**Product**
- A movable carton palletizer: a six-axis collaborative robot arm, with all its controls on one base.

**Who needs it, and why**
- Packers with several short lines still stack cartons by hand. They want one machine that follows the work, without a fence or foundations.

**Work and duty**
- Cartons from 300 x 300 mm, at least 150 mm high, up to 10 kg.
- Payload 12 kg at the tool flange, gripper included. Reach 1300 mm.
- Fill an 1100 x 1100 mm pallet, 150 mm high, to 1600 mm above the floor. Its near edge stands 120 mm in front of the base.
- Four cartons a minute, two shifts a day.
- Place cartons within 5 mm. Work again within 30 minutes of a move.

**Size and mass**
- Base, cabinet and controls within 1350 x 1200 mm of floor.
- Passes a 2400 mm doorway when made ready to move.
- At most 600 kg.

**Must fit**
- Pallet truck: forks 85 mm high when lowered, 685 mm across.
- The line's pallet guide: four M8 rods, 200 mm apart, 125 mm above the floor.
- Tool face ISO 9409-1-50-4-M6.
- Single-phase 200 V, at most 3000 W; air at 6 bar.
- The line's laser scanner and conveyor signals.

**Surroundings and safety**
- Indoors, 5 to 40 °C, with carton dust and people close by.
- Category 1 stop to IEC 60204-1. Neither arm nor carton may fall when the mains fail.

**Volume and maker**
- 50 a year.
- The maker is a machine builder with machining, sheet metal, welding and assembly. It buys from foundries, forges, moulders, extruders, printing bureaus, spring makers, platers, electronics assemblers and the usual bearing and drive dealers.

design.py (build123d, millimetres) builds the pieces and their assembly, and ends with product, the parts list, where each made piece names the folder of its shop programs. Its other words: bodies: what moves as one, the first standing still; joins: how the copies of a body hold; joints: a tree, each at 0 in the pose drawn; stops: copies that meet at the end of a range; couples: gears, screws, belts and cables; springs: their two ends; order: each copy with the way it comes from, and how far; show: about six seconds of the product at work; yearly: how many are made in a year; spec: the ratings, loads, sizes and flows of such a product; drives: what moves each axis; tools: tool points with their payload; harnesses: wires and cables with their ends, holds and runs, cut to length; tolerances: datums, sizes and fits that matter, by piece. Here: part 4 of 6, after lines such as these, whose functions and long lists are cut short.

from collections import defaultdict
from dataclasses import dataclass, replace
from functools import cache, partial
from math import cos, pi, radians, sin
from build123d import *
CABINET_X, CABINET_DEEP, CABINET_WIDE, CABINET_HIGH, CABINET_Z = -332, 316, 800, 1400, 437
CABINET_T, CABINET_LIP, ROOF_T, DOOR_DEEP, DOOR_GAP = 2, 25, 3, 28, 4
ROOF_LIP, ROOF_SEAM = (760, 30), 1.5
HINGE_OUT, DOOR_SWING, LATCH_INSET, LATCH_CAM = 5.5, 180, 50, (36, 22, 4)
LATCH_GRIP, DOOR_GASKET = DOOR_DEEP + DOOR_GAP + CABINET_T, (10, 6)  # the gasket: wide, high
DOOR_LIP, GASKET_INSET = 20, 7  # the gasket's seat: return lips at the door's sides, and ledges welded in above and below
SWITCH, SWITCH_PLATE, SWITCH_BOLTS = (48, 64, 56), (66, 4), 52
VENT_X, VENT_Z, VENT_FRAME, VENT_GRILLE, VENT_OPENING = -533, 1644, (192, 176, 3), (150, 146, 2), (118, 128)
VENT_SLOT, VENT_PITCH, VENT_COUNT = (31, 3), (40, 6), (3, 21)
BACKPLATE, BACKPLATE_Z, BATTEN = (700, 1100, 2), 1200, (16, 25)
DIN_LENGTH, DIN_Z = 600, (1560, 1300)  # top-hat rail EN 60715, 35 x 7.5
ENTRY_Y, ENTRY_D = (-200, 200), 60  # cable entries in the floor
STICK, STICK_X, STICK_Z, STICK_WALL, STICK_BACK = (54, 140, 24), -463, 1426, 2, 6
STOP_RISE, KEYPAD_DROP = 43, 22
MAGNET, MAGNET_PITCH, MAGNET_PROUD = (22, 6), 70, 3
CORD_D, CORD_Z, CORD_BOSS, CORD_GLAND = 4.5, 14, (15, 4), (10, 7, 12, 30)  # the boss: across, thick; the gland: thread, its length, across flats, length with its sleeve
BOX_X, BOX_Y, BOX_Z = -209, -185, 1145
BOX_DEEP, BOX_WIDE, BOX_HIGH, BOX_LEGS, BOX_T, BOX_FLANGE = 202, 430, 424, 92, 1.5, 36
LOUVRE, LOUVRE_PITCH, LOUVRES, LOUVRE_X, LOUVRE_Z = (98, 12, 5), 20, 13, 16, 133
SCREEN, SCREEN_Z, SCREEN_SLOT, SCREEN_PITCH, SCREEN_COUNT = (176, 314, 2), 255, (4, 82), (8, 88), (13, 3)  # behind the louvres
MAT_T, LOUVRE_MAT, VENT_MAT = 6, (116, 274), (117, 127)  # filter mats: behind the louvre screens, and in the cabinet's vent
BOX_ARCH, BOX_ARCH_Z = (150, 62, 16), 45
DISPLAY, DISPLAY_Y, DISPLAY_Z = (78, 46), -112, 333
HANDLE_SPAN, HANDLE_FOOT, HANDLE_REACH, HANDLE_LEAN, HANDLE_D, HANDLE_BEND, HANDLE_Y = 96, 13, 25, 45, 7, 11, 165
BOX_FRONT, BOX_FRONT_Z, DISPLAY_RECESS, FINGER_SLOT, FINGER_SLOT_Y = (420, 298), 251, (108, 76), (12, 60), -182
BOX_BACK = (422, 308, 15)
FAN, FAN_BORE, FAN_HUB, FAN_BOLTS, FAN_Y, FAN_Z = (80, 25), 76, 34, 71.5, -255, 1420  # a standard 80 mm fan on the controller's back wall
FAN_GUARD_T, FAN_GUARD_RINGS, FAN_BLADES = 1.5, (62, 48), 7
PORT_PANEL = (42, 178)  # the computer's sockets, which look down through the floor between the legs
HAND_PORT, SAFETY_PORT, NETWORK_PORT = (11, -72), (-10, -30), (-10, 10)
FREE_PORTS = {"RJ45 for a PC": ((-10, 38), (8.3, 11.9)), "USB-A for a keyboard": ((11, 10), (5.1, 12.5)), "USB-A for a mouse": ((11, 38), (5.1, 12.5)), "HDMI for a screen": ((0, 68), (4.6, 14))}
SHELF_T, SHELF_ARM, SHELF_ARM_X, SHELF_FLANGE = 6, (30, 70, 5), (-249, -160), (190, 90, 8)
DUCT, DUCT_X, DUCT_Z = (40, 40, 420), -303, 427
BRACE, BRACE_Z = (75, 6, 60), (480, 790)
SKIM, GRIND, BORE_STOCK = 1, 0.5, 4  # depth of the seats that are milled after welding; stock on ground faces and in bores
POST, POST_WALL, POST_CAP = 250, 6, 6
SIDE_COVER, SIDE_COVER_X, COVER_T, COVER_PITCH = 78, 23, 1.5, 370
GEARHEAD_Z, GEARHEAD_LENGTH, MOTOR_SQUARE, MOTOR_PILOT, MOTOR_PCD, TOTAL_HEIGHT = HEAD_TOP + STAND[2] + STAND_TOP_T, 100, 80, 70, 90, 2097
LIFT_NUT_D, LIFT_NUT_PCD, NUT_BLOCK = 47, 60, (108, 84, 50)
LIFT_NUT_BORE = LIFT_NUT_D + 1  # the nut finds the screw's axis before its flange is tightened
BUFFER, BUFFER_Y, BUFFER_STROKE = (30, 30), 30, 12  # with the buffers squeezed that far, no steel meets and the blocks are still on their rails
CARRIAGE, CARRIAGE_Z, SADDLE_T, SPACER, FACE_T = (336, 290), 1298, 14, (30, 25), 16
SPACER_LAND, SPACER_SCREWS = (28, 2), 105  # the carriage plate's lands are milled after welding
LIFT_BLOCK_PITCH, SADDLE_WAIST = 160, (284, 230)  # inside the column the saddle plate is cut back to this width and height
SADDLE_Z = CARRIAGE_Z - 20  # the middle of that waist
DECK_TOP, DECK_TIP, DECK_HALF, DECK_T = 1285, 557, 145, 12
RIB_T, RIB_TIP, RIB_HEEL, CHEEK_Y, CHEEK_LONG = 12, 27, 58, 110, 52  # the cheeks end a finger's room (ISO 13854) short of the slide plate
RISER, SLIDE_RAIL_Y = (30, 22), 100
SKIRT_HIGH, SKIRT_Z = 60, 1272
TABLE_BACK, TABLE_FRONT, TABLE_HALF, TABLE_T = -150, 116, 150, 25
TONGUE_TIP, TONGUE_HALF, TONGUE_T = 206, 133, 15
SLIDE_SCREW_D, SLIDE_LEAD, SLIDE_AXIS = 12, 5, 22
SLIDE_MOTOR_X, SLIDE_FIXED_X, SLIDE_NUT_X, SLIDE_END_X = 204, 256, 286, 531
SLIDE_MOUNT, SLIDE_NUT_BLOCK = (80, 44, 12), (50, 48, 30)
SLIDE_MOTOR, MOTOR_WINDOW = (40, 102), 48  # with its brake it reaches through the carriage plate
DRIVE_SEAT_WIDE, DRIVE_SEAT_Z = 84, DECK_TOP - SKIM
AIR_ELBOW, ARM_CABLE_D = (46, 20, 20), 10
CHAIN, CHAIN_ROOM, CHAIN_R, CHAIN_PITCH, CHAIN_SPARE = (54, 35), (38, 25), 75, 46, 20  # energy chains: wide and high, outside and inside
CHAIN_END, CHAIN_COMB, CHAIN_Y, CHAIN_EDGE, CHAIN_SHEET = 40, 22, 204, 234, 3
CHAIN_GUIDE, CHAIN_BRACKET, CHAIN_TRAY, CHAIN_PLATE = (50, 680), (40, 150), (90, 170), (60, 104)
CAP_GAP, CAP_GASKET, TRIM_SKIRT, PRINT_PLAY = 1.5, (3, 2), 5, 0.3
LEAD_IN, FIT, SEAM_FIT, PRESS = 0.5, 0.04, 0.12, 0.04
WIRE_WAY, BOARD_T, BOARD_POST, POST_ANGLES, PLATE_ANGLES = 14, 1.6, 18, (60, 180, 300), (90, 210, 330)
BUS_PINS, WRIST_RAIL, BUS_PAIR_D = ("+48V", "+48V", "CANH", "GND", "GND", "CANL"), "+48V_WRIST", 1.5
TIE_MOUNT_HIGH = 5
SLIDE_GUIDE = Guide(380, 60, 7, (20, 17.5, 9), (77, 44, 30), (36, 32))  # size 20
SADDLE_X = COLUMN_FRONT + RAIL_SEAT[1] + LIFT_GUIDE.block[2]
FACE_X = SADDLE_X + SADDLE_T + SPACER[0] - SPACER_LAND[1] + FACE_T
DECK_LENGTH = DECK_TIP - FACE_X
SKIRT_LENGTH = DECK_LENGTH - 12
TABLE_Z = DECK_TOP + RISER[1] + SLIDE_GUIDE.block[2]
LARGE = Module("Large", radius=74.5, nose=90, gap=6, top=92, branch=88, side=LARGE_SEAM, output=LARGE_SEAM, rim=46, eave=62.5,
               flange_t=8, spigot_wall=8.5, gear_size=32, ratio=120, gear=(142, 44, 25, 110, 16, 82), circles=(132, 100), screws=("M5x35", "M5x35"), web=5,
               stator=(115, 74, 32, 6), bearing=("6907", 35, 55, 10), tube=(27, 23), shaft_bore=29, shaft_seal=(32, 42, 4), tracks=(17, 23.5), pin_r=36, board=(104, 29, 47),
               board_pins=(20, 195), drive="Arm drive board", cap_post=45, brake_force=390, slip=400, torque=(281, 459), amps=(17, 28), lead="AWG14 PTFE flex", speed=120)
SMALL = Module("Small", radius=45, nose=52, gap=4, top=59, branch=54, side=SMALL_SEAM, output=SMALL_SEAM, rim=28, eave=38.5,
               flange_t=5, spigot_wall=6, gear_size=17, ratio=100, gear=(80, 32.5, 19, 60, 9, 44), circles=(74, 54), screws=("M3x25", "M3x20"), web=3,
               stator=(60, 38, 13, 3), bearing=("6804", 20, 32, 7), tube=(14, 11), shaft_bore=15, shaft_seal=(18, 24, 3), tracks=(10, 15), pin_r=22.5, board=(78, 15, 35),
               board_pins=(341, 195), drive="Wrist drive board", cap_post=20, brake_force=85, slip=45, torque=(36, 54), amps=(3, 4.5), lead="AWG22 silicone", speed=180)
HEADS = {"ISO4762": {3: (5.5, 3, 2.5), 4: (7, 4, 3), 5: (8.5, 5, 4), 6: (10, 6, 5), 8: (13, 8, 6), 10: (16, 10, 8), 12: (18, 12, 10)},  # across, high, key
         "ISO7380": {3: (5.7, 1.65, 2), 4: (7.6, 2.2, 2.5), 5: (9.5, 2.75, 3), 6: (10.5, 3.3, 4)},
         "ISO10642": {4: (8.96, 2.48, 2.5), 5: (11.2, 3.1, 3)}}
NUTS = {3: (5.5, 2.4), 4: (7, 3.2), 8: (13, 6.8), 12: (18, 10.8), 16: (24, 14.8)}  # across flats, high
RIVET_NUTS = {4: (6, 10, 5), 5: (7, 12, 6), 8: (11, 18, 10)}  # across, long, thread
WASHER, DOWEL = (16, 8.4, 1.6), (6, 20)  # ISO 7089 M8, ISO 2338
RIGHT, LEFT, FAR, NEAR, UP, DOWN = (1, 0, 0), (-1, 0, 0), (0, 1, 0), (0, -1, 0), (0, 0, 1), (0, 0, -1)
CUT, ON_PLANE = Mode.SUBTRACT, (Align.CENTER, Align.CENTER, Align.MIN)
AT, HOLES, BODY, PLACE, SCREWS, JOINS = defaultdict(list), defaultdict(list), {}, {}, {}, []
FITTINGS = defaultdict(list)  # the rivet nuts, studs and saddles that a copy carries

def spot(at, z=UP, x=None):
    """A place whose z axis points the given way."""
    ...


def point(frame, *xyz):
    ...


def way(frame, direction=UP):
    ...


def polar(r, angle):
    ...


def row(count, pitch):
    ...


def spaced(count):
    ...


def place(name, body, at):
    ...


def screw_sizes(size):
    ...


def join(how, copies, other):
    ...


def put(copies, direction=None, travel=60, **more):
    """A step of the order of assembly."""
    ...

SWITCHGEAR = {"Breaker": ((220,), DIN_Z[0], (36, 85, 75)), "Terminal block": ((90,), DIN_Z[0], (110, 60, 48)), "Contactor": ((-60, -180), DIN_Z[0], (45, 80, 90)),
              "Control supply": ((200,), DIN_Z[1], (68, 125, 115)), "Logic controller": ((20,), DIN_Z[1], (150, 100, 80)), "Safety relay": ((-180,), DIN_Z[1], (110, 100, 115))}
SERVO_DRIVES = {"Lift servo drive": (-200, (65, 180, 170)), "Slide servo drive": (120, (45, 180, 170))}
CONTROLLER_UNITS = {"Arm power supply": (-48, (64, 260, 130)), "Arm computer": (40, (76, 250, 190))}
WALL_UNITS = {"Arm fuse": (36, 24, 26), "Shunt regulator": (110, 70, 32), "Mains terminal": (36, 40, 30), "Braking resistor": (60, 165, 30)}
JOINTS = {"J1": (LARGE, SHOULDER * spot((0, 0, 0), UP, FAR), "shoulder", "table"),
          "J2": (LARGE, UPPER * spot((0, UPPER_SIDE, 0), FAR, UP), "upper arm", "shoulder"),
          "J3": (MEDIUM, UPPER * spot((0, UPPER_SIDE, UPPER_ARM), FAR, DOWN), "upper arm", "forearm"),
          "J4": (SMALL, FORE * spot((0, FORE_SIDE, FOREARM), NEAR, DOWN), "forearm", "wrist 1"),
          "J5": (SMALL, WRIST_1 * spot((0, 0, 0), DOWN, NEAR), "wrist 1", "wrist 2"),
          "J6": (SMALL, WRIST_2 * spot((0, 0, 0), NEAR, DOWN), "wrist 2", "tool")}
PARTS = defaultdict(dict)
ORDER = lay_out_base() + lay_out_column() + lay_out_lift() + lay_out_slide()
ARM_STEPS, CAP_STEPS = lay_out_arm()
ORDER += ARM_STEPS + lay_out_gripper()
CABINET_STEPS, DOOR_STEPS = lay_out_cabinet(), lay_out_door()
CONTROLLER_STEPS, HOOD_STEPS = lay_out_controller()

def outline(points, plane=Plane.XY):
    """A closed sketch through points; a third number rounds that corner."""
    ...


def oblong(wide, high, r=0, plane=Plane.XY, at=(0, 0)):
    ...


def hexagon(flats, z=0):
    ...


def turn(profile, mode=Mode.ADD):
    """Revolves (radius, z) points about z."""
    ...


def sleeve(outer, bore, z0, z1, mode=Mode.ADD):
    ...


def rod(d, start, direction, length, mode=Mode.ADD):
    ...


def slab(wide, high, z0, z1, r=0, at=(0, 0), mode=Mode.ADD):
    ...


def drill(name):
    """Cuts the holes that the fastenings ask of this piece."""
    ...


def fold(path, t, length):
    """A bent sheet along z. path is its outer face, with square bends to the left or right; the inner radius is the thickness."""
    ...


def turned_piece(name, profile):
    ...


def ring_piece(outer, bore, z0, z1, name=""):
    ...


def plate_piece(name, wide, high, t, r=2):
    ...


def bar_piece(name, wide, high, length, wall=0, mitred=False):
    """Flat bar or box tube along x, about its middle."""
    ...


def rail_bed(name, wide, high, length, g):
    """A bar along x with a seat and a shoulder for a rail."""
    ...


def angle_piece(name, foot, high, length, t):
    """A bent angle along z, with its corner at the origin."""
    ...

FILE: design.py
@cache
def make_gearhead_output():
    return turned_piece("", [(0, -44), (9.5, -44), (9.5, 10), (25, 10), (25, 40), (0, 40)])


@cache
def make_gearhead_input():
    with BuildPart() as sun:
        turn([(0, 40.5), (16, 40.5), (16, GEARHEAD_LENGTH - 8), (9.5, GEARHEAD_LENGTH - 8), (9.5, GEARHEAD_LENGTH - 37), (0, GEARHEAD_LENGTH - 37)])
        slab(12.3, 6, GEARHEAD_LENGTH - 37, GEARHEAD_LENGTH, 0, (6.15, 0), CUT)  # keyway DIN 6885, 6 x 6
    return sun.part


def servo_rotor(shaft, out, core, length, play=0):
    """A servo motor's shaft and rotor; with play, the room for them."""
    return [(0, -out), (shaft / 2 + play, -out), (shaft / 2 + play, 12 - play), (core / 2 + play, 12 - play), (core / 2 + play, length + play), (0, length + play)]


def servo_case(square, pilot, flange, length):
    """A servo motor's flange, pilot and body, whose corners are cut back for the screws."""
    slab(square, square, 0, flange, square / 14)
    rod(pilot - FIT, (0, 0, 0), DOWN, 2.5)
    slab(square, square, flange, length, square / 14)
    for x in row(2, square):
        for y in row(2, square):
            slab(0.4 * square, 0.4 * square, flange, length, 0.12 * square, (x, y), CUT)


LIFT_MOTOR_LENGTH = TOTAL_HEIGHT - GEARHEAD_Z - GEARHEAD_LENGTH


@cache
def make_lift_motor():
    with BuildPart() as motor:
        servo_case(MOTOR_SQUARE, MOTOR_PILOT, 10, LIFT_MOTOR_LENGTH - 32)
        turn([(0, LIFT_MOTOR_LENGTH - 32), (39, LIFT_MOTOR_LENGTH - 32), (39, LIFT_MOTOR_LENGTH, 5), (0, LIFT_MOTOR_LENGTH)])  # encoder cap
        for angle in spaced(4):
            rod(13, (*polar(36, angle), LIFT_MOTOR_LENGTH - 20), UP, 20, CUT)  # its screws, each in a scallop
            rod(5.5, (*polar(34.5, angle), LIFT_MOTOR_LENGTH - 20), UP, 3)
        slab(16, 22, 52, 80, 2, (-MOTOR_SQUARE / 2 - 7, -12))  # power and brake plug
        slab(16, 18, 92, 114, 2, (-MOTOR_SQUARE / 2 - 7, 12))  # encoder plug
        turn(servo_rotor(19, 35, 44, 70, 0.05), CUT)
        drill("Lift motor")
    return motor.part


@cache
def make_lift_motor_rotor():
    with BuildPart() as rotor:
        turn(servo_rotor(19, 35, 44, 70))
        slab(6, 6, -34, -10, 0, (9, 0))  # key DIN 6885, 6 x 6
    return rotor.part


@cache
def make_slide_motor():
    with BuildPart() as motor:
        servo_case(SLIDE_MOTOR[0], 30, 5, SLIDE_MOTOR[1])
        slab(18, 12, 24, 44, 2, (0, 25))  # power and brake plug
        slab(18, 12, 54, 72, 2, (0, 25))  # encoder plug
        turn(servo_rotor(8, 25, 20, 48, 0.05), CUT)
        mirror(about=Plane.XY, mode=Mode.REPLACE)
        drill("Slide motor")
    return motor.part


@cache
def make_slide_motor_rotor():
    return turned_piece("", [(r, -z) for r, z in servo_rotor(8, 25, 20, 48)])


@cache
def make_slide_ball_screw():
    r, end = SLIDE_SCREW_D / 2, SLIDE_END_X - SLIDE_FIXED_X + 6
    return turned_piece("", [(0, -22), (4, -22), (4, -9), (5, -9), (5, 25), (r, 25), (r, end), (4, end), (4, end + 10), (0, end + 10)])


@cache
def make_slide_ball_nut():
    with BuildPart() as nut:
        slab(42, 30, 0, 10, 6)
        rod(24 - FIT, (0, 0, 0), UP, 38)
        Hole(SLIDE_SCREW_D / 2 + 0.05)
        drill("Slide ball nut")
    return nut.part


def pillow_block(length):
    slab(60, 32.5, 0, length, 0, (0, 32.5 / 2 - SLIDE_AXIS))
    slab(34, 34, 0, length, 2)


@cache
def make_slide_fixed_bearing_housing():
    with BuildPart() as housing:
        pillow_block(25)
        Hole(7.05)
        sleeve(20.1, 0, 4.97, 20.03, CUT)
        drill("Slide fixed bearing housing")
    return housing.part


@cache
def make_slide_fixed_bearing_ring():
    with BuildPart() as ring:
        sleeve(14, 10, -1, 25)
        sleeve(20, 10, 5, 20)
    return ring.part


@cache
def make_slide_end_bearing_housing():
    with BuildPart() as housing:
        pillow_block(20)
        Hole(7.05)
        drill("Slide end bearing housing")
    return housing.part


@cache
def make_slide_end_bearing_ring():
    return ring_piece(14, 7.99, 6, 13)


@cache
def make_lift_buffer():
    return turned_piece("", [(0, -12), (4, -12), (4, 0), (BUFFER[0] / 2, 0), (BUFFER[0] / 2, BUFFER[1], 3), (0, BUFFER[1])])


@cache
def make_slide_buffer():
    return ring_piece(30, 16, 0, 5)


# ---------------------------------------------------------------- carriage and slide
@cache
def make_saddle_plate(stock=0):
    with BuildPart() as plate:
        slab(*CARRIAGE, -stock, SADDLE_T + stock, 2)
        for y in row(2, 2 * SADDLE_WAIST[1]):
            slab(*SADDLE_WAIST, -stock, SADDLE_T + stock, 6, (0, SADDLE_Z - CARRIAGE_Z + y), CUT)
        drill("Saddle plate")
    return plate.part


@cache
def make_lift_nut_bracket():
    with BuildPart() as bracket:
        slab(*NUT_BLOCK[:2], 0, NUT_BLOCK[2], 3, (SADDLE_X - NUT_BLOCK[0] / 2, 0))
        Hole(LIFT_NUT_BORE / 2)
        drill("Lift nut bracket")
    return bracket.part


@cache
def make_carriage_spacer():
    return bar_piece("Carriage spacer", SPACER[1], SPACER[0], CARRIAGE[1])


@cache
def make_carriage_plate(machined=True):
    with BuildPart() as plate:
        slab(*CARRIAGE, 0, FACE_T, 2)
        slab(80, 66, 0, FACE_T, 10, (30, 88), CUT)
        slab(MOTOR_WINDOW, MOTOR_WINDOW, 0, FACE_T, 10, (0, DECK_TOP + MOTOR_WINDOW / 2 - CARRIAGE_Z), CUT)
        for x in row(2, CARRIAGE[0] - SPACER_LAND[0]) if machined else ():
            slab(SPACER_LAND[0], CARRIAGE[1], 0, SPACER_LAND[1], 0, (x, 0), CUT)
        drill("Carriage plate")
    return plate.part


@cache
def make_carriage_side_cover():
    return plate_piece("Carriage side cover", FACE_X - SADDLE_X, CARRIAGE[1], COVER_T)


DRIVE_SEAT_X = SLIDE_MOTOR_X - FACE_X - DECK_LENGTH / 2


@cache
def make_cantilever_deck(machined=True):
    with BuildPart() as deck:
        slab(DECK_LENGTH, 2 * DECK_HALF, 0, DECK_T, 2)
        if machined:
            with BuildSketch(Plane.XY.offset(DECK_T)):
                SlotCenterPoint((DECK_LENGTH / 2, 0), (DRIVE_SEAT_X, 0), DRIVE_SEAT_WIDE)
            extrude(amount=-SKIM, mode=CUT)
        drill("Cantilever deck")
    return deck.part


@cache
def make_cantilever_rib():
    root = DECK_TOP - DECK_T - CARRIAGE_Z + CARRIAGE[1] / 2
    with BuildPart() as rib:
        extrude(outline([(0, 0), (0, -root), (RIB_HEEL, -root, 60), (DECK_LENGTH, -RIB_TIP, 2), (DECK_LENGTH, 0)]), RIB_T)
    return rib.part


@cache
def make_cantilever_cheek():
    high = CARRIAGE_Z + CARRIAGE[1] / 2 - DECK_TOP - 4
    with BuildPart() as cheek:
        extrude(outline([(0, 0), (CHEEK_LONG, 0), (CHEEK_LONG, 100, 20), (36, high, 15), (0, high)]), RIB_T)
    return cheek.part


@cache
def make_rail_riser():
    return rail_bed("Rail riser", *RISER, SLIDE_GUIDE.length, SLIDE_GUIDE)


@cache
def make_slide_side_skirt():
    return plate_piece("Slide side skirt", SKIRT_LENGTH, SKIRT_HIGH, COVER_T, 1)


@cache
def make_slide_end_skirt():
    return plate_piece("Slide end skirt", 2 * (DECK_HALF + COVER_T), SKIRT_HIGH, COVER_T, 1)


@cache
def make_slide_motor_mount():
    with BuildPart() as mount:
        slab(*SLIDE_MOUNT[:2], 0, SLIDE_MOUNT[2], 1)
        Hole(15)
        drill("Slide motor mount")
    return mount.part


@cache
def make_slide_nut_bracket():
    with BuildPart() as bracket:
        slab(*SLIDE_NUT_BLOCK[:2], 0, SLIDE_NUT_BLOCK[2], 1, (0, TABLE_Z - DRIVE_SEAT_Z - SLIDE_AXIS - SLIDE_NUT_BLOCK[1] / 2))
        Hole(12)
        drill("Slide nut bracket")
    return bracket.part


TABLE_SIDE = [(TABLE_BACK, -TABLE_HALF, 4), (TABLE_FRONT, -TABLE_HALF, 4), (TABLE_FRONT, -TONGUE_HALF, 12), (TONGUE_TIP, -TONGUE_HALF, 4)]
TABLE_OUTLINE = TABLE_SIDE + [(x, -y, r) for x, y, r in TABLE_SIDE[::-1]]


@cache
def make_slide_plate():
    with BuildPart() as plate:
        extrude(outline(TABLE_OUTLINE), TABLE_T)
        slab(TONGUE_TIP - TABLE_FRONT, 2 * TABLE_HALF, TONGUE_T, TABLE_T, 0, ((TONGUE_TIP + TABLE_FRONT) / 2, 0), CUT)
        drill("Slide plate")
    return plate.part


@cache
def make_lift_chain_bracket():
    return angle_piece("Lift chain bracket", CHAIN_BRACKET[0], CHAIN_EDGE - CARRIAGE[0] / 2, CHAIN_BRACKET[1], CHAIN_SHEET)


@cache
def make_slide_chain_tray():
    return angle_piece("Slide chain tray", CHAIN_EDGE - DECK_HALF, *CHAIN_TRAY, CHAIN_SHEET)


@cache
def make_slide_chain_plate():
    return plate_piece("Slide chain plate", *CHAIN_PLATE, CHAIN_SHEET, 4)


@cache
def make_chain_end():
    """A chain's end bracket, with a tongue to which the cables are tied."""
    with BuildPart() as end:
        slab(CHAIN_END, CHAIN[0], -CHAIN[1] / 2, CHAIN[1] / 2, 0, (-CHAIN_END / 2, 0))
        slab(CHAIN_END, CHAIN_ROOM[0], -CHAIN[1] / 2, CHAIN_ROOM[1] / 2, 0, (-CHAIN_END / 2, 0), CUT)
        slab(CHAIN_COMB, 12, CHAIN_ROOM[1] / 2, CHAIN[1] / 2 - 2, 0, (-CHAIN_END - CHAIN_COMB / 2, 0))
        drill("Chain end")
    return end.part


def chain_length(stroke):
    return stroke / 2 + CHAIN_SPARE + pi * CHAIN_R


@cache
def make_energy_chain(low, high, half):
    """For a travel from low to high. Its links are drawn as two stiff halves that part in the bend"""
    fixed, bend, length = (low + high) / 2, (high + CHAIN_SPARE) / 2, chain_length(high - low)
    count = round(length / CHAIN_PITCH)

    def station(s):
        turned = min(max(s - bend, 0), pi * CHAIN_R)
        return Pos(bend, 0, -CHAIN_R) * Rot(0, 180 * turned / pi / CHAIN_R, 0) * Pos(s - bend - turned, 0, CHAIN_R)

    def band(thick):
        with BuildSketch(Plane.XZ) as side:
            with Locations((bend, -CHAIN_R)):
                Circle(CHAIN_R + thick / 2)
                Circle(CHAIN_R - thick / 2, mode=CUT)
                Rectangle(2 * CHAIN_R, 4 * CHAIN_R, align=(Align.MAX, Align.CENTER), mode=CUT)
            for start, z in ((0, 0), (fixed, -2 * CHAIN_R)):
                with Locations(((start + bend) / 2, z)):
                    Rectangle(bend - start, thick)
        return side.sketch

    with BuildPart() as chain:
        extrude(band(CHAIN[1]), CHAIN[0] / 2, both=True)
        extrude(band(CHAIN_ROOM[1]), CHAIN_ROOM[0] / 2, both=True, mode=CUT)
        with Locations(*[station(k * length / count) for k in range(1, count)]):
            Box(CHAIN_PITCH / 2, CHAIN_ROOM[0], CHAIN[1] + 8, mode=CUT)
            with Locations((0, 0, CHAIN[1] / 2), (0, 0, -CHAIN[1] / 2)):
                Box(2, CHAIN[0], 16, mode=CUT)
        split(bisect_by=Plane.XY.offset(-CHAIN_R), keep=half)
    return chain.part


@cache
def make_air_elbow():
    long, wide, high = AIR_ELBOW
    with BuildPart() as elbow:
        slab(long, wide, 0, 4, 3)
        slab(wide, wide, 0, high, 3)
        drill("Air elbow")
    return elbow.part


# ---------------------------------------------------------------- cabinet
def roof_lip(plane, gap=0):
    """The roof's mitred lip, which lies flush in the back wall; the seam is stitched and sealed from inside."""
    half, drop, bend = ROOF_LIP[0] / 2 + gap, ROOF_LIP[1] + gap, 3 * ROOF_T + gap / 2
    side = [(half, 0), (half, -bend), (half + bend - drop, -drop)]
    return outline(side + [(-y, z) for y, z in side[::-1]], plane)


@cache
def make_cabinet_shell():
    half, lip = CABINET_WIDE / 2, CABINET_WIDE / 2 - CABINET_LIP
    vent = Plane((VENT_X - CABINET_X, -half, VENT_Z - CABINET_Z - CABINET_HIGH / 2), RIGHT, FAR)
    with BuildPart() as shell:
        fold([(-CABINET_DEEP, -lip), (-CABINET_DEEP, -half), (0, -half), (0, half), (-CABINET_DEEP, half), (-CABINET_DEEP, lip)], CABINET_T, CABINET_HIGH - 2 * ROOF_T)
        extrude(oblong(*VENT_OPENING, 3, vent), CABINET_T, mode=CUT)
        extrude(roof_lip(Plane.YZ.shift_origin((0, 0, CABINET_HIGH / 2)), ROOF_SEAM), CABINET_T, both=True, mode=CUT)
        drill("Cabinet shell")
    return shell.part


@cache
def make_cabinet_roof():
    back = CABINET_DEEP / 2
    with BuildPart() as lip:
        edge_flange((back - 2 * ROOF_T, 0, ROOF_T), RIGHT, DOWN, ROOF_T, ROOF_LIP[1], ROOF_LIP[0])
        extrude(roof_lip(Plane.YZ.shift_origin((0, 0, ROOF_T))), CABINET_DEEP, both=True, mode=Mode.INTERSECT)
    with BuildPart() as roof:
        slab(CABINET_DEEP, CABINET_WIDE, 0, ROOF_T, 2 * CABINET_T)
        slab(6 * ROOF_T, ROOF_LIP[0] + 2 * ROOF_T, 0, ROOF_T, 0, (back, 0), CUT)  # the bend's reliefs are welded shut
        add(lip.part)
        drill("Cabinet roof")
    return roof.part


@cache
def make_cabinet_sill():
    return plate_piece("Cabinet sill", CABINET_WIDE - 2 * CABINET_LIP - 1, CABINET_LIP - ROOF_T, CABINET_T, 0)


@cache
def make_cabinet_floor():
    with BuildPart() as floor:
        slab(CABINET_DEEP, CABINET_WIDE, 0, ROOF_T, 2 * CABINET_T)
        with Locations(*[(0, y) for y in ENTRY_Y]):
            Hole(ENTRY_D / 2)
        drill("Cabinet floor")
    return floor.part


def edge_flange(at, out, up, t, high, length):
    """A flange bent from a panel's edge. at: the middle of the bend's start, on the panel's outer face."""
    plane = Plane(at, out, Vector(out).cross(Vector(up)))
    extrude(outline([(-t, 0), (2 * t, 0, 2 * t), (2 * t, high), (t, high), (t, t, t), (-t, t)], plane), length / 2, both=True)


@cache
def make_cabinet_door():
    t, half = CABINET_T, CABINET_WIDE / 2
    wide, high = CABINET_WIDE - 4 * t, CABINET_HIGH - 4 * t
    with BuildPart() as pan:
        fold([(DOOR_LIP - half, DOOR_DEEP), (-half, DOOR_DEEP), (-half, 0), (half, 0), (half, DOOR_DEEP), (half - DOOR_LIP, DOOR_DEEP)], t, high - 2 * t)
    with BuildPart() as door:
        add(pan.part, rotation=(90, 0, 0))
        for s in (-1, 1):
            edge_flange((0, s * high / 2, 0), (0, s, 0), UP, t, DOOR_DEEP, wide - 2 * t)
        drill("Cabinet door")
    return door.part


@cache
def make_door_ledge():
    return plate_piece("Door ledge", CABINET_WIDE - 2 * DOOR_LIP, DOOR_LIP - CABINET_T, CABINET_T, 0)


@cache
def make_door_gasket():
    """Foam strip on the door's return lips and ledges, drawn at its free height; the shell's lips and the sills squeeze it by a third."""
    strip, high = DOOR_GASKET
    wide, tall = CABINET_WIDE - 2 * GASKET_INSET, CABINET_HIGH - 2 * GASKET_INSET
    with BuildPart() as gasket:
        slab(wide, tall, DOOR_DEEP, DOOR_DEEP + high)
        slab(wide - 2 * strip, tall - 2 * strip, DOOR_DEEP, DOOR_DEEP + high, mode=CUT)
    return gasket.part


def hinge_leaf(side):
    """A leaf with its knuckle, and the pad on which the open hinge stops."""
    slab(21, 3, -28, 28, 0, (10.5 * side, 1.5))
    slab(5, HINGE_OUT, -6, 6, 0, (18.5 * side, HINGE_OUT / 2))
    rod(9, (0, HINGE_OUT, -28), UP, 56)


@cache
def make_hinge_frame_leaf():
    with BuildPart() as leaf:
        hinge_leaf(1)
        slab(12, 24, -12.05, 12.05, mode=CUT)
        rod(5, (0, HINGE_OUT, -28), UP, 56)
        drill("Hinge frame leaf")
    return leaf.part


@cache
def make_hinge_door_leaf():
    with BuildPart() as leaf:
        hinge_leaf(-1)
        for z in (-28, 12):
            slab(12, 24, z, z + 16, mode=CUT)
        rod(5.1, (0, HINGE_OUT, -28), UP, 56, CUT)
        drill("Hinge door leaf")
    return leaf.part


@cache
def make_door_latch():
    with BuildPart() as latch:
        turn([(5.05, -18), (11, -18), (11, 0), (14, 0), (13, 4), (5.05, 4)])
        with BuildSketch(Plane.XY.offset(4)):
            with BuildLine():
                quarter = CenterArc((0, 0), 9, 0, 90)
            SlotArc(quarter, 3.05)  # the knob's pin stops at its ends
        extrude(amount=-2.5, mode=CUT)
    return latch.part


@cache
def make_door_latch_knob():
    with BuildPart() as knob:
        turn([(0, -LATCH_GRIP), (8, -LATCH_GRIP), (8, -18.05), (5, -18.05), (5, 4.05), (12, 4.05), (12, 6), (0, 6)])
        slab(8, 34, 6, 20, 3)
        rod(17, (0, 0, 6), UP, 14)  # lock cylinder
        slab(2, 8, 10, 20, mode=CUT)
        rod(3, (9, 0, 2), UP, 3)
        slab(8, 8, -LATCH_GRIP - LATCH_CAM[2], -LATCH_GRIP)
        drill("Door latch knob")
    return knob.part


@cache
def make_door_latch_cam():
    """Its edges are bevelled to ride up the shell's lip."""
    reach, wide, t = LATCH_CAM
    side = [(wide / 2 - 8, -LATCH_GRIP), (wide / 2, -LATCH_GRIP - 2.6), (wide / 2, -LATCH_GRIP - t)]
    with BuildPart() as cam:
        extrude(outline(side + [(-y, z) for y, z in side[::-1]], Plane.YZ.offset(wide / 2)), reach + wide / 2, dir=LEFT)
        split(bisect_by=Plane((5 - reach, 0, -LATCH_GRIP), z_dir=(-2.6, 0, 5)), keep=Keep.BOTTOM)
        slab(8, 8, -LATCH_GRIP - t, -LATCH_GRIP, mode=CUT)
    return cam.part


@cache
def make_cabinet_batten():
    return bar_piece("Cabinet batten", BATTEN[1], BATTEN[0], BACKPLATE[1])


@cache
def make_backplate():
    return plate_piece("Backplate", *BACKPLATE)


@cache
def make_vent_frame():
    with BuildPart() as frame:
        slab(*VENT_FRAME[:2], 0, VENT_FRAME[2], 5)
        slab(*VENT_OPENING, 0, VENT_FRAME[2], 3, mode=CUT)
        drill("Vent frame")
    return frame.part


@cache
def make_vent_grille():
    with BuildPart() as grille:
        with BuildSketch():
            RectangleRounded(*VENT_GRILLE[:2], 4)
            with GridLocations(*VENT_PITCH, *VENT_COUNT):
                Rectangle(*VENT_SLOT, mode=CUT)
        extrude(amount=VENT_GRILLE[2])
        drill("Vent grille")
    return grille.part


@cache
def make_cabinet_brace():
    leg, t, length = BRACE
    with BuildPart() as brace:
        extrude(outline([(0, 0), (leg, 0), (leg, t), (t, t), (t, leg), (0, leg)]), length / 2, both=True)
        drill("Cabinet brace")
    return brace.part


@cache
def make_lifting_eye():
    with BuildPart() as eye:
        turn([(0, -20), (6, -20), (6, 0), (15, 0), (15, 4), (8, 11), (0, 11)])
        with Locations(spot((0, 0, 32), NEAR)):
            Torus(22, 5)
    return eye.part


@cache
def make_grommet(d, t):
    """The slit foam plug that closes it round the cables isn't drawn"""
    r = d / 2
    return turned_piece("", [(r - 3, -2), (r + 3, -2), (r + 3, 0), (r, 0), (r, t), (r + 0.8, t), (r - 0.5, t + 3), (r - 3, t + 3)])


@cache
def make_din_rail():
    side = [(13.5, 0), (13.5, 6.5), (17.5, 6.5), (17.5, 7.5), (12.5, 7.5), (12.5, 1)]
    with BuildPart() as rail:
        extrude(outline(side + [(-y, z) for y, z in side[::-1]], Plane.YZ), DIN_LENGTH / 2, both=True)
        drill("DIN rail")
    return rail.part


@cache
def make_switchgear(name):
    """A unit with stepped shoulders, whose foot clips over the top-hat rail."""
    wide, high, deep = SWITCHGEAR[name][2]
    side = [(17.5, 7.5), (17.5, 6.5), (16.9, 6.5), (17.7, 4), (high / 2, 4), (high / 2, deep - 18), (high / 2 - 16, deep - 18), (high / 2 - 16, deep)]
    with BuildPart() as unit:
        extrude(outline(side + [(-y, z) for y, z in side[::-1]], Plane.YZ), wide / 2, both=True)
    return unit.part


@cache
def make_main_switch():
    with BuildPart() as switch:
        slab(*SWITCH[:2], -CABINET_T - SWITCH[2], -CABINET_T, 3)
        slab(6, 6, -CABINET_T, 16)
        drill("Main switch")
    return switch.part


@cache
def make_main_switch_plate():
    with BuildPart() as plate:
        slab(SWITCH_PLATE[0], SWITCH_PLATE[0], 0, SWITCH_PLATE[1], 5)
        Hole(5)
        drill("Main switch plate")
    return plate.part


@cache
def make_main_switch_handle():
    with BuildPart() as handle:
        sleeve(42, 0, SWITCH_PLATE[1], 14)
        slab(12, 40, 14, 34, 4)
        slab(6, 6, 0, 16, mode=CUT)
        rod(8, (-6, 8, 25), RIGHT, 12, CUT)  # for a padlock
    return handle.part


@cache
def make_reset_button():
    return turned_piece("", [(0, -36), (9, -36), (9, -14), (11, -14), (11, 0), (14.5, 0), (14, 8), (11, 8), (11, 7), (0, 7)])


@cache
def make_servo_drive(name):
    wide, high, deep = SERVO_DRIVES[name][1]
    with BuildPart() as drive:
        slab(wide, high + 30, 0, 3, 3)
        slab(wide, high, 3, deep, 2)
        with Locations(*[(wide / 2, 0, 50 + z) for z in row(8, 10)]):
            Box(24, high, 6, mode=CUT)  # cooling fins
        drill(name)
    return drive.part


# ---------------------------------------------------------------- controller, hand control, duct and air supply
@cache
def make_shelf():
    with BuildPart() as shelf:
        slab(BOX_DEEP, BOX_WIDE, 0, SHELF_T, 4)
        slab(50, 200, 0, SHELF_T, 12, (20, -70), CUT)
        slab(44, 150, 0, SHELF_T, 12, (-68, -30), CUT)
        drill("Shelf")
    return shelf.part


SHELF_ARM_LENGTH = BOX_WIDE / 2 - BOX_Y - POST / 2 - SHELF_FLANGE[2]


@cache
def make_shelf_arm():
    leg, web, t = SHELF_ARM
    with BuildPart() as arm:
        slab(web, leg, 0, SHELF_ARM_LENGTH, 0, (0, leg / 2))
        slab(web - 2 * t, leg, 0, SHELF_ARM_LENGTH, 0, (0, leg / 2 + t), CUT)
    return arm.part


@cache
def make_shelf_flange():
    return plate_piece("Shelf flange", *SHELF_FLANGE)


@cache
def louvre_hood():
    """The room under one louvre: open along its lower edge, falling to the other three."""
    long, wide, high = LOUVRE
    with BuildPart() as hood:
        extrude(outline([(-wide / 2, 0), (wide / 2, 0), (-wide / 2, high)], Plane.YZ), long / 2, both=True)
        extrude(outline([(-long / 2, 0), (long / 2, 0), (long / 2 - high, high), (high - long / 2, high)], Plane.XZ), wide, both=True, mode=Mode.INTERSECT)
    return hood.part


LOUVRE_PLACES = [(LOUVRE_X, LOUVRE_Z + k * LOUVRE_PITCH) for k in range(LOUVRES)]


@cache
def make_controller_end(louvres=True):
    wide, high, middle = BOX_DEEP - 6 * BOX_T, BOX_HIGH - 5 * BOX_T, (BOX_HIGH - BOX_T) / 2
    with BuildPart() as end:
        slab(wide, high, 0, BOX_T, 0, (0, middle))
        with Locations(*[(x, middle + y) for x in row(2, wide) for y in row(2, high)]):
            Box(4 * BOX_T, 4 * BOX_T, 4 * BOX_T, mode=CUT)  # corner reliefs
        for s in (-1, 1):
            edge_flange((s * wide / 2, middle, BOX_T), (s, 0, 0), DOWN, BOX_T, BOX_FLANGE, high - 4 * BOX_T)
            edge_flange((0, middle + s * high / 2, BOX_T), (0, s, 0), DOWN, BOX_T, 26, wide - 4 * BOX_T)
        slab(*BOX_ARCH[:2], 0, BOX_T, BOX_ARCH[2], (0, BOX_ARCH_Z), CUT)
        if louvres:
            add([Pos(x, y, BOX_T) * louvre_hood() for x, y in LOUVRE_PLACES])
            add([Pos(x, y) * louvre_hood() for x, y in LOUVRE_PLACES], mode=CUT)
        drill("Controller end")
    return end.part


@cache
def make_louvre_screen():
    with BuildPart() as screen:
        with BuildSketch():
            RectangleRounded(*SCREEN[:2], 4)
            with Locations((LOUVRE_X, 0)), GridLocations(*SCREEN_PITCH, *SCREEN_COUNT):
                Rectangle(*SCREEN_SLOT, mode=CUT)
        extrude(amount=SCREEN[2])
        drill("Louvre screen")
    return screen.part


@cache
def make_louvre_filter_mat():
    """Its edge is glued to the screen outside the slots, and clears the ends of the screen's screws."""
    return plate_piece("Louvre filter mat", *LOUVRE_MAT, MAT_T)


@cache
def make_vent_filter_mat():
    return plate_piece("Vent filter mat", *VENT_MAT, MAT_T)


@cache
def make_controller_hood():
    half, skirt = BOX_DEEP / 2, BOX_LEGS - BOX_HIGH
    with BuildPart() as hood:
        fold([(half, skirt), (half, 0), (-half, 0), (-half, -20)], BOX_T, BOX_WIDE)
        extrude(oblong(DISPLAY[1], DISPLAY[0], 1, Plane.YZ.offset(half), (DISPLAY_Z - BOX_HIGH, -DISPLAY_Y)), -BOX_T, mode=CUT)
        drill("Controller hood")
    return hood.part


@cache
def make_controller_tray():
    half = BOX_DEEP / 2 - 2 * BOX_T
    with BuildPart() as tray:
        fold([(-half, BOX_HIGH - BOX_LEGS - 2 * BOX_T), (-half, 0), (half, 0), (half, 20)], BOX_T, BOX_WIDE - 4 * BOX_T)
        extrude(oblong(PORT_PANEL[0] + 2, PORT_PANEL[1] + 2, 3, Plane.XZ, (CONTROLLER_UNITS["Arm computer"][0], 0)), -BOX_T, mode=CUT)
        rod(FAN_BORE, (-half, FAN_Z - BOX_Z - BOX_LEGS, BOX_Y - FAN_Y), RIGHT, BOX_T, CUT)
        drill("Controller tray")
    return tray.part


@cache
def make_controller_front():
    with BuildPart() as front:
        slab(*BOX_FRONT, 0, BOX_T, 4)
        slab(*DISPLAY_RECESS, 0, BOX_T, 6, (DISPLAY_Y, DISPLAY_Z - BOX_FRONT_Z), CUT)
        slab(*FINGER_SLOT, 0, BOX_T, 5, (FINGER_SLOT_Y, DISPLAY_Z - BOX_FRONT_Z), CUT)
        drill("Controller front")
    return front.part


@cache
def make_controller_back_cover():
    """Open above and below, so that the fan's air leaves along the wall that carries the shunt regulator."""
    wide, high, deep = BOX_BACK
    with BuildPart() as cover:
        fold([(0, wide / 2), (-deep, wide / 2), (-deep, -wide / 2), (0, -wide / 2)], BOX_T, high)
    return cover.part


@cache
def make_controller_handle():
    half, (rise, out) = HANDLE_SPAN / 2, polar(HANDLE_REACH, HANDLE_LEAN)
    leg = [(0, 0), (0, HANDLE_FOOT), (out, HANDLE_FOOT + rise)]
    with BuildPart() as handle:
        with BuildLine():
            FilletPolyline(*[(-half, y, z) for y, z in leg], *[(half, y, z) for y, z in leg[::-1]], radius=HANDLE_BEND)
        with BuildSketch(Plane((-half, 0, 0))):
            Circle(HANDLE_D / 2)
        sweep()
        drill("Controller handle")
    return handle.part


@cache
def make_controller_display():
    with BuildPart() as display:
        slab(DISPLAY[0] + 10, DISPLAY[1] + 10, 0, 2, 3)
        slab(DISPLAY[0] - 1, DISPLAY[1] - 1, -10, 0, 1)
    return display.part


@cache
def make_controller_unit(name):
    deep, wide, high = CONTROLLER_UNITS[name][1]
    with BuildPart() as unit:
        slab(deep, wide, 0, high, 3)
        with Locations(*[(x, 0, high) for x in row(6, 9)]):
            Box(5, wide - 130, 16, mode=CUT)  # cooling fins
        if name == "Arm computer":
            slab(*PORT_PANEL, -BOX_T, 0, 2)
            rod(12, (*HAND_PORT, 0), DOWN, 12)  # M12, 8 pins
            for at, size in FREE_PORTS.values():
                slab(*size, -BOX_T, 10, 0, at, CUT)
        drill(name)
    return unit.part


@cache
def make_controller_fan():
    """The frame, with the finger guard on its inlet side and the motor's core."""
    wide, deep = FAN
    with BuildPart() as frame:
        slab(wide, wide, 0, deep, 4)
        Hole(FAN_BORE / 2)
        with BuildSketch(Plane.XY.offset(deep)):
            for d in FAN_GUARD_RINGS:
                Circle(d / 2 + FAN_GUARD_T / 2)
                Circle(d / 2 - FAN_GUARD_T / 2, mode=CUT)
            for angle in (0, 90):
                Rectangle(wide, 2 * FAN_GUARD_T, rotation=angle)
            Circle(FAN_HUB / 2)
        extrude(amount=-FAN_GUARD_T)
        turn(fan_core())
        drill("Controller fan")
    return frame.part


def fan_core(play=0):
    """The fan's stator on its bearing tube; with play, the room for them."""
    return [(0, 6 - play), (12 + play, 6 - play), (12 + play, 16 + play), (5 + play, 16 + play), (5 + play, FAN[1]), (0, FAN[1])]


@cache
def make_controller_fan_rotor():
    with BuildPart() as rotor:
        sleeve(FAN_HUB, 0, 3, FAN[1] - 4)
        with PolarLocations(FAN_HUB / 2 - 3, FAN_BLADES), Locations(Pos(0, 0, FAN[1] / 2) * Rot(40, 0, 0)):
            Box((FAN_BORE - FAN_HUB) / 2 + 1, 18, 1, align=(Align.MIN, Align.CENTER, Align.CENTER))
        turn(fan_core(0.05), CUT)
    return rotor.part


@cache
def make_wall_unit(name):
    wide, high, deep = WALL_UNITS[name]
    with BuildPart() as unit:
        slab(wide + 24, high, 0, 3, 3)
        slab(wide, high, 0, deep, 2)
        drill(name)
    return unit.part


@cache
def make_hand_control_case():
    wide, high, deep = STICK
    with BuildPart() as case:
        slab(wide, high, STICK_BACK, deep, wide / 2 - 2)
        fillet(case.edges().group_by(Axis.Z)[-1], 4)
        slab(wide - 2 * STICK_WALL, high - 2 * STICK_WALL, STICK_BACK, deep - STICK_WALL, wide / 2 - 2 - STICK_WALL, mode=CUT)
        for x in row(2, wide - 14):
            rod(11, (x, 0, STICK_BACK), UP, deep - STICK_BACK - STICK_WALL)
        rod(16, (0, STOP_RISE, deep), DOWN, STICK_WALL, CUT)
        rod(10, (0, -KEYPAD_DROP, deep), DOWN, STICK_WALL, CUT)
        slab(*CORD_BOSS, STICK_BACK, deep - STICK_WALL, 0, (0, (high - CORD_BOSS[1]) / 2))
        rod(CORD_GLAND[0] + PRINT_PLAY, (0, high / 2, CORD_Z), NEAR, CORD_BOSS[1], CUT)
        drill("Hand control case")
    return case.part


@cache
def make_cord_gland():
    """Its cap squeezes the cord's jacket, and runs out in a sleeve that keeps the cord from kinking."""
    thread_d, inside, flats, outside = CORD_GLAND
    with BuildPart() as gland:
        turn([(0, -inside), (thread_d / 2, -inside), (thread_d / 2, 0), (5.5, 0), (5.5, 11, 1), (4.2, 12), (3.2, outside), (0, outside)])
        extrude(hexagon(flats), 3)
        Hole(CORD_D / 2)
    return gland.part


@cache
def make_cord_gland_nut():
    with BuildPart() as nut:
        extrude(hexagon(CORD_GLAND[2]), CORD_GLAND[1] - CORD_BOSS[1])
        Hole(CORD_GLAND[0] / 2)
    return nut.part


@cache
def make_hand_control_back():
    with BuildPart() as back:
        slab(*STICK[:2], 0, STICK_BACK, STICK[0] / 2 - 2)
        for y in row(2, MAGNET_PITCH):
            rod(MAGNET[0] + 2 * PRINT_PLAY, (0, y, 0), UP, MAGNET[1] - MAGNET_PROUD, CUT)
        drill("Hand control back")
    return back.part


@cache
def make_hand_control_magnet():
    return turned_piece("", [(0, 0), (MAGNET[0] / 2, 0), (MAGNET[0] / 2, MAGNET[1], 1), (2, MAGNET[1]), (2, 1), (0, 1)])


@cache
def make_hand_control_keypad():
    with BuildPart() as keypad:
        slab(38, 80, 0, 0.8, 15)
        for x, y in ((-9, 22), (9, 22), (-9, 2), (9, 2), (0, -28)):
            rod(12, (x, y, 0), UP, 1.8)
    return keypad.part


@cache
def make_stop_button_body():
    return turned_piece("", [(0, -12), (8, -12), (8, 0), (20, 0), (20, 5), (12, 11), (4, 11), (4, 2), (0, 2)])


@cache
def make_stop_button():
    return turned_piece("", [(0, 6), (4, 6), (4, 14), (15, 14), (15, 24, 5), (0, 24)])


@cache
def make_cord_hook():
    with BuildPart() as hook:
        slab(32, 32, 0, 8, 7)
        extrude(outline([(0, 8), (-40, 8), (-40, 30), (-26, 30), (-26, 33), (-43, 33), (-43, 5), (0, 5)], Plane.YZ), 3, both=True)
    return hook.part


@cache
def make_slotted_duct():
    wide, deep, length = DUCT
    side = [(wide / 2, 0), (wide / 2, 5 - deep), (wide / 2 - 0.6, 5 - deep), (wide / 2 - 0.6, 2 - deep), (wide / 2, 2 - deep), (wide / 2, -deep), (wide / 2 - 2, -deep), (wide / 2 - 2, -2)]
    with BuildPart() as duct:
        extrude(outline(side + [(-x, y) for x, y in side[::-1]]), length, dir=UP)
        with Locations(*[(0, -deep, length / 2 + z) for z in row(20, 20)]):
            Box(wide, 2 * deep - 16, 8, mode=CUT)
        with Locations((wide / 2, -deep, length / 2 - 30)):
            Box(6, 2 * deep - 8, 88, mode=CUT)  # fingers broken out for the motor cables
        drill("Slotted duct")
    return duct.part


@cache
def make_duct_lid():
    wide, deep, length = DUCT
    side = [(wide / 2, -deep), (wide / 2, 2 - deep), (wide / 2 - 0.5, 2 - deep), (wide / 2 + 0.3, 4.5 - deep), (wide / 2 + 1.2, 4.5 - deep), (wide / 2 + 1.2, -deep - 1.5)]
    with BuildPart() as lid:
        extrude(outline(side + [(-x, y) for x, y in side[::-1]]), length, dir=UP)
    return lid.part


@cache
def make_filter_regulator():
    with BuildPart() as unit:
        slab(80, 2, 15, 45, 0, (0, -1))
        slab(50, 14, 18, 22, 0, (0, -8))
        slab(53, 53, -22, 22, 8, (0, -38))
        for d, z, length in ((46, 22, 22), (34, 44, 44), (44, -115, 93), (14, -133, 18)):  # bonnet, knob, bowl, drain
            rod(d, (0, -38, z), UP, length)
        rod(42, (0, -64, 0), NEAR, 22)  # gauge
        rod(36, (0, -86, 0), FAR, 2, CUT)
        drill("Filter regulator")
    return unit.part

# ---------------------------------------------------------------- screws and nuts
@cache
def make_screw(size):
    kind, m, length = screw_sizes(size)
    across, high, key = HEADS[kind][m]
    r, top = across / 2, 0 if kind == "ISO10642" else high
    head = {"ISO4762": [(m / 2, 0), (r, 0), (r, 0.9 * high), (r - 0.1 * high, high)],
            "ISO7380": [(m / 2, 0), (r, 0), (r, 0.2 * high), (0.8 * r, 0.65 * high), (0.48 * r, high)],
            "ISO10642": [(m / 2, -high), (r, 0)]}[kind]
    with BuildPart() as screw:
        turn([(0, -length), (m / 2, -length), *head, (0, top)])
        extrude(hexagon(key, top), -0.55 * high, mode=CUT)
    return screw.part


@cache
def make_rivet_nut(m):
    outer, length, threaded = RIVET_NUTS[m]
    return turned_piece("", [(m / 2 + 0.1, 0), (outer / 2, 0), (outer / 2, -length), (m / 2, -length), (m / 2, threaded - length), (m / 2 + 0.1, threaded - length)])


@cache
def make_washer():
    return ring_piece(*WASHER[:2], 0, WASHER[2])


@cache
def make_dowel(d, length):
    return turned_piece("", [(0, 0), (0.4 * d, 0), (d / 2, d / 10), (d / 2, length - d / 10), (0.4 * d, length), (0, length)])


@cache
def make_threaded_insert():
    return ring_piece(4, 3, -4, 0)


@cache
def make_nut(m):
    with BuildPart() as nut:
        extrude(hexagon(NUTS[m][0]), NUTS[m][1])
        Hole(m / 2)
    return nut.part


# ---------------------------------------------------------------- wiring and air lines
# 200 V, 16 A: Mains cord, inlet terminal, main switch, breaker, terminal block; on to the control supply, and through two contactors in series to both servo drives and the arm's supply (Cabinet loom).
# Earth: from the terminal block to backplate, shell, control supply, servo drives and a stud in the controller, and on to door, column and the arm's supply (the Earth straps) and to both motors.
# 24 V, 5.8 of 10 A, in branches fused at 6 A: to logic controller, safety relay, arm computer and the servo drives' logic, and through both contactors to their brake outputs.
# The computer passes 24 V on to the controller's fan (Fan lead), which runs as long as it does.
# All wires of the loom are insulated for 500 V.
# 48 V, fused at 25 A: from the arm's supply through fuse and shunt regulator in 6 mm2, and on two cores and contacts a pole to the boards of J1, J2 and J3 (Arm supply, Carriage cables, Base lead).
# The arm draws up to 22 A without end, and the supply's 42 A for a second. Its cable is plugged in at both ends, so the arm is wired and tried on the bench.
# 48 V, fused at 6 A on J3's board: on to the wrist's boards and the tool board.
# The shunt regulator takes what the arm gives back as it brakes; 24, 12, 5 and 3.3 V are made on the boards.
# Each joint's board drives its motor (Jn motor) and its brake (Jn brake) and carries both encoder heads; the tool board serves camera, button, light ring and ejector.
# The joints' bus is CAN FD on a twisted pair, and the camera sends only its results
# The computer commands the logic controller (Cabinet loom), and that the servo drives, which reach motor, brake and encoder by Lift motor cables and Carriage cables.
# Screen, keyboard, mouse or a PC for teaching plug in under the controller, and the conveyor's signals at the lower socket in the cabinet's wall.
# The lift's limit switches reach its drive by Limit switch leads and Carriage cables; the braking resistor (Resistor leads) takes the 200 W that it gives back as it sinks.
# The safety relay takes the stop button's two contacts (Hand control cord, through the computer) and both channels of the line's laser scanner (the upper socket in the cabinet's wall).
# A stop is of category 1 (IEC 60204-1): on HALT all eight motors ramp down, and the brakes fall in at rest.
# After 0.6 s, whatever they have done, the relay takes the torque off both servo drives and drops both contactors, and with them the arm's 48 V.
# It starts again only on the reset button, with both mirror contacts closed and the scanner, which guards lift, slide and arm, plugged in and clear.
# The ejector's valve is open without current, so a stop doesn't drop the carton.
# Air, 6 bar: Air supply, filter regulator, Carriage cables, Air elbow, Arm air line, ejector, Cup hoses, stems, cups.
@cache
def make_tie_mount():
    with BuildPart() as mount:
        slab(19, 19, 0, 1.5, 2)
        slab(8, 12, 0, TIE_MOUNT_HIGH, 1)
        slab(5.4, 12, 1.5, 3.5, mode=CUT)
    return mount.part


@cache
def make_earth_stud(foot=0):
    """The nut over the ring terminal isn't drawn"""
    with BuildPart() as stud:
        rod(5, (0, 0, -foot), UP, foot + 14)
        if foot:
            extrude(hexagon(13), 4)
        else:
            rod(22, (0, 0, 0), UP, 4)
    return stud.part


CUT_LENGTHS = {"J1 motor": (90,), "J1 brake": (48,), "J2 motor": (90,), "J2 brake": (48,), "J3 motor": (85,), "J3 brake": (48,), "J4 motor": (65,), "J4 brake": (40,),
               "J5 motor": (65,), "J5 brake": (40,), "J6 motor": (65,), "J6 brake": (40,), "Base lead": (320, 47), "Link J1 to J2": (50, 270, 45), "Link J2 to J3": (50, 605,
               50), "Link J3 to J4": (33, 970, 38), "Link J4 to J5": (34, 180, 35), "Link J5 to J6": (34, 180, 32), "Link J6 to tool": (34, 203, 55), "Camera lead": (80,),
               "Button lead": (31,), "Socket lead": (30,), "Ejector cable": (140,), "Cup hose 1": (115,), "Cup hose 2": (115,), "Cup hose 3": (115,), "Cup hose 4": (115,),
               "Arm air line": (1330, 282, 560, 257, 680, 170), "Lift motor cables": (180, 180, 114, 165, 1255, 402, 392, 290), "Carriage cables": (205, 210, 125, 125, 1025,
               320, 390, 730, 480, 190, 560, 505, 978, 350, 125, 370, 458, 111, 133, 270, 135), "Air supply": (830,), "Limit switch leads": (125, 290, 290, 290, 270, 105, 135,
               105), "Cabinet loom": (125, 135, 155, 104, 93, 93, 180, 80, 130, 125, 135, 140, 140, 155, 99, 98, 305, 110, 125, 120, 110, 110, 120, 118, 100, 120, 88, 83, 115,
               110, 130, 120, 120, 100, 120, 170, 115, 140, 230, 225, 175, 175, 105, 115, 285, 125, 230, 1490, 250, 205, 116, 160, 260, 130), "Resistor leads": (195,),
               "Lift network": (420,), "Slide network": (385,), "Mains cord": (350, 640), "Earth strap door": (300,), "Earth strap column": (135,),
               "Earth strap controller": (100,), "Arm supply": (95, 100, 78, 205, 290), "Display lead": (110,), "Fan lead": (120,), "Hand control cord": (32, 100, 18, 145, 1678, 130)}
HARNESSES, MOUNT_STEPS = [], []


def harness(name, ends, *runs, **more):
    """Enters a harness; each end and hold of its runs is followed by the next of its cut lengths."""
    lengths = iter(CUT_LENGTHS.get(name, ()))
    runs = [run if isinstance(run, dict) else {"via": run} for run in runs]
    for run in runs:
        run["via"] = [v for stop in run["via"][:-1] for v in ([stop, next(lengths, 0)] if isinstance(stop, str) else [list(stop)])] + run["via"][-1:]
    HARNESSES.append({"name": name, "ends": ends, "runs": runs, **more})


def outlet(copy, by, at, out, across=FAR, **more):
    """Where wires leave a bought unit, in its own coordinates."""
    frame = PLACE[copy]
    return {"on": copy, "by": by, "at": point(frame, *at), "out": way(frame, out), "row": way(frame, across), **more}


def plug(board, ref, **more):
    return {"board": board, "ref": ref, **more}


def tie(on, at, out, along, rise=8, welded=False):
    """A cable tie on a mount that is stuck to a face, or on a welded saddle where it carries a heavy or moving run."""
    mount = place("Tie saddle" if welded else "Tie mount", BODY[on], spot(at, out, along))
    join("weld" if welded else "glue", mount, on)
    if welded:
        FITTINGS[on].append(mount)
    else:
        MOUNT_STEPS.append(put(mount, out, 10))
    return {"tie": mount, "at": point(PLACE[mount], 0, 0, TIE_MOUNT_HIGH + rise), "along": list(along)}


saddle = partial(tie, welded=True)


def earth_point(on, at, out, lead):
    """A ring terminal on a stud that is welded on and masked before painting."""
    stud = place("Earth weld stud", BODY[on], spot(at, out, lead))
    join("weld", stud, on)
    FITTINGS[on].append(stud)
    return outlet(stud, "ring M5", (0, 0, 4), RIGHT, UP)


def leads(a, b, size, amps, **nets):
    return [[net, f"{a}.{k}", f"{b}.{k}", f"{size} {colour}", amps] for k, (net, colour) in enumerate(nets.items(), 1)]


def cable(kind, a, b, amps, nets, first=(1, 1), **more):
    colours = iter(CORE_COLOURS)
    cores = [[net, str(first[0] + k), str(first[1] + k), "green-yellow" if net == "PE" else next(colours), 0.05 if "CAN" in net else amps * (net != "PE")] for k, net in enumerate(nets)]
    return {"kind": kind, "from": a, "to": b, "cores": cores, **more}


def bus(a, b, size, amps):
    """The bus's supply, in loose fine-stranded wires, which glide on each other as the joint turns."""
    colours = {"+48V": "red", "GND": "black"}
    return [[net, f"{a}.{k}", f"{b}.{k}", f"{size} {colours[net]} PTFE flex", amps / 2] for k, net in enumerate(BUS_PINS, 1) if net in colours]


def bus_pair(a, b):
    """The bus's data, on a pair without a jacket that is twisted with a lay of 12 right up to its plugs."""
    colours = {"CANH": "yellow", "CANL": "green"}
    return {"kind": "2x0.08 PTFE twisted pair robot cable", "d": BUS_PAIR_D, "from": a, "to": b,
            "cores": [[net, str(k), str(k), colours[net], 0.05] for k, net in enumerate(BUS_PINS, 1) if net in colours]}


def bus_plug(axis, ref):
    """The arm's boards have high-current contacts (Mini-Fit Plus HCS) on J1 and J2."""
    return plug(PARTS[axis]["board"], ref, **THREADED, **(HIGH_CURRENT if JOINTS[axis][0] is not SMALL and ref in ("J1", "J2") else {}))


def shaft_hold(axis):
    """A cable tie round a cap standoff, which keeps the twist off the plug."""
    j, at = JOINTS[axis][:2]
    frame = at * Rot(0, 0, POST_ANGLES[2])
    return {f"{axis} post": {"tie": PARTS[axis]["cap standoff"], "at": point(frame, j.board[2] - (6.5 if j is LARGE else 5), 0, j.cap_seat - (10 if j is not SMALL else 6)), "along": way(frame, (0, -0.8, -0.6))}}


def branch_hold(axis):
    """Silicone in the board's notch, which does the same on the other side."""
    j, at = JOINTS[axis][:2]
    return {f"{axis} notch": {"by": "glue", "on": PARTS[axis]["board"], "at": point(at, j.board[0] / 2 - 4, WIRE_WAY / 2 - (2 if j is SMALL else 3), j.board_z + 1), "along": way(at, DOWN)}}


def shaft_way(axis):
    """From a joint's board past a cap standoff, and in a free loop down its cable tube."""
    j, at = JOINTS[axis][:2]
    loop = point(at, 0, -0.5 * j.board[2], j.cap_seat - (10 if j is not SMALL else 5))
    return [f"{axis} post", loop, *[point(at, 0, 0, z) for z in (j.board_z + 6, j.deck, 0, 4 - j.nose)]]


def branch_way(axis):
    """From a joint's board past the stator into the branch."""
    j, at = JOINTS[axis][:2]
    arch = [point(at, 23, 5, j.board_z + 20)] if j is SMALL else []
    return [*arch, f"{axis} notch", point(at, j.room - (4 if j is SMALL else 8), 3, j.plate_top - 3), point(at, j.radius + 3, 0, 2)]
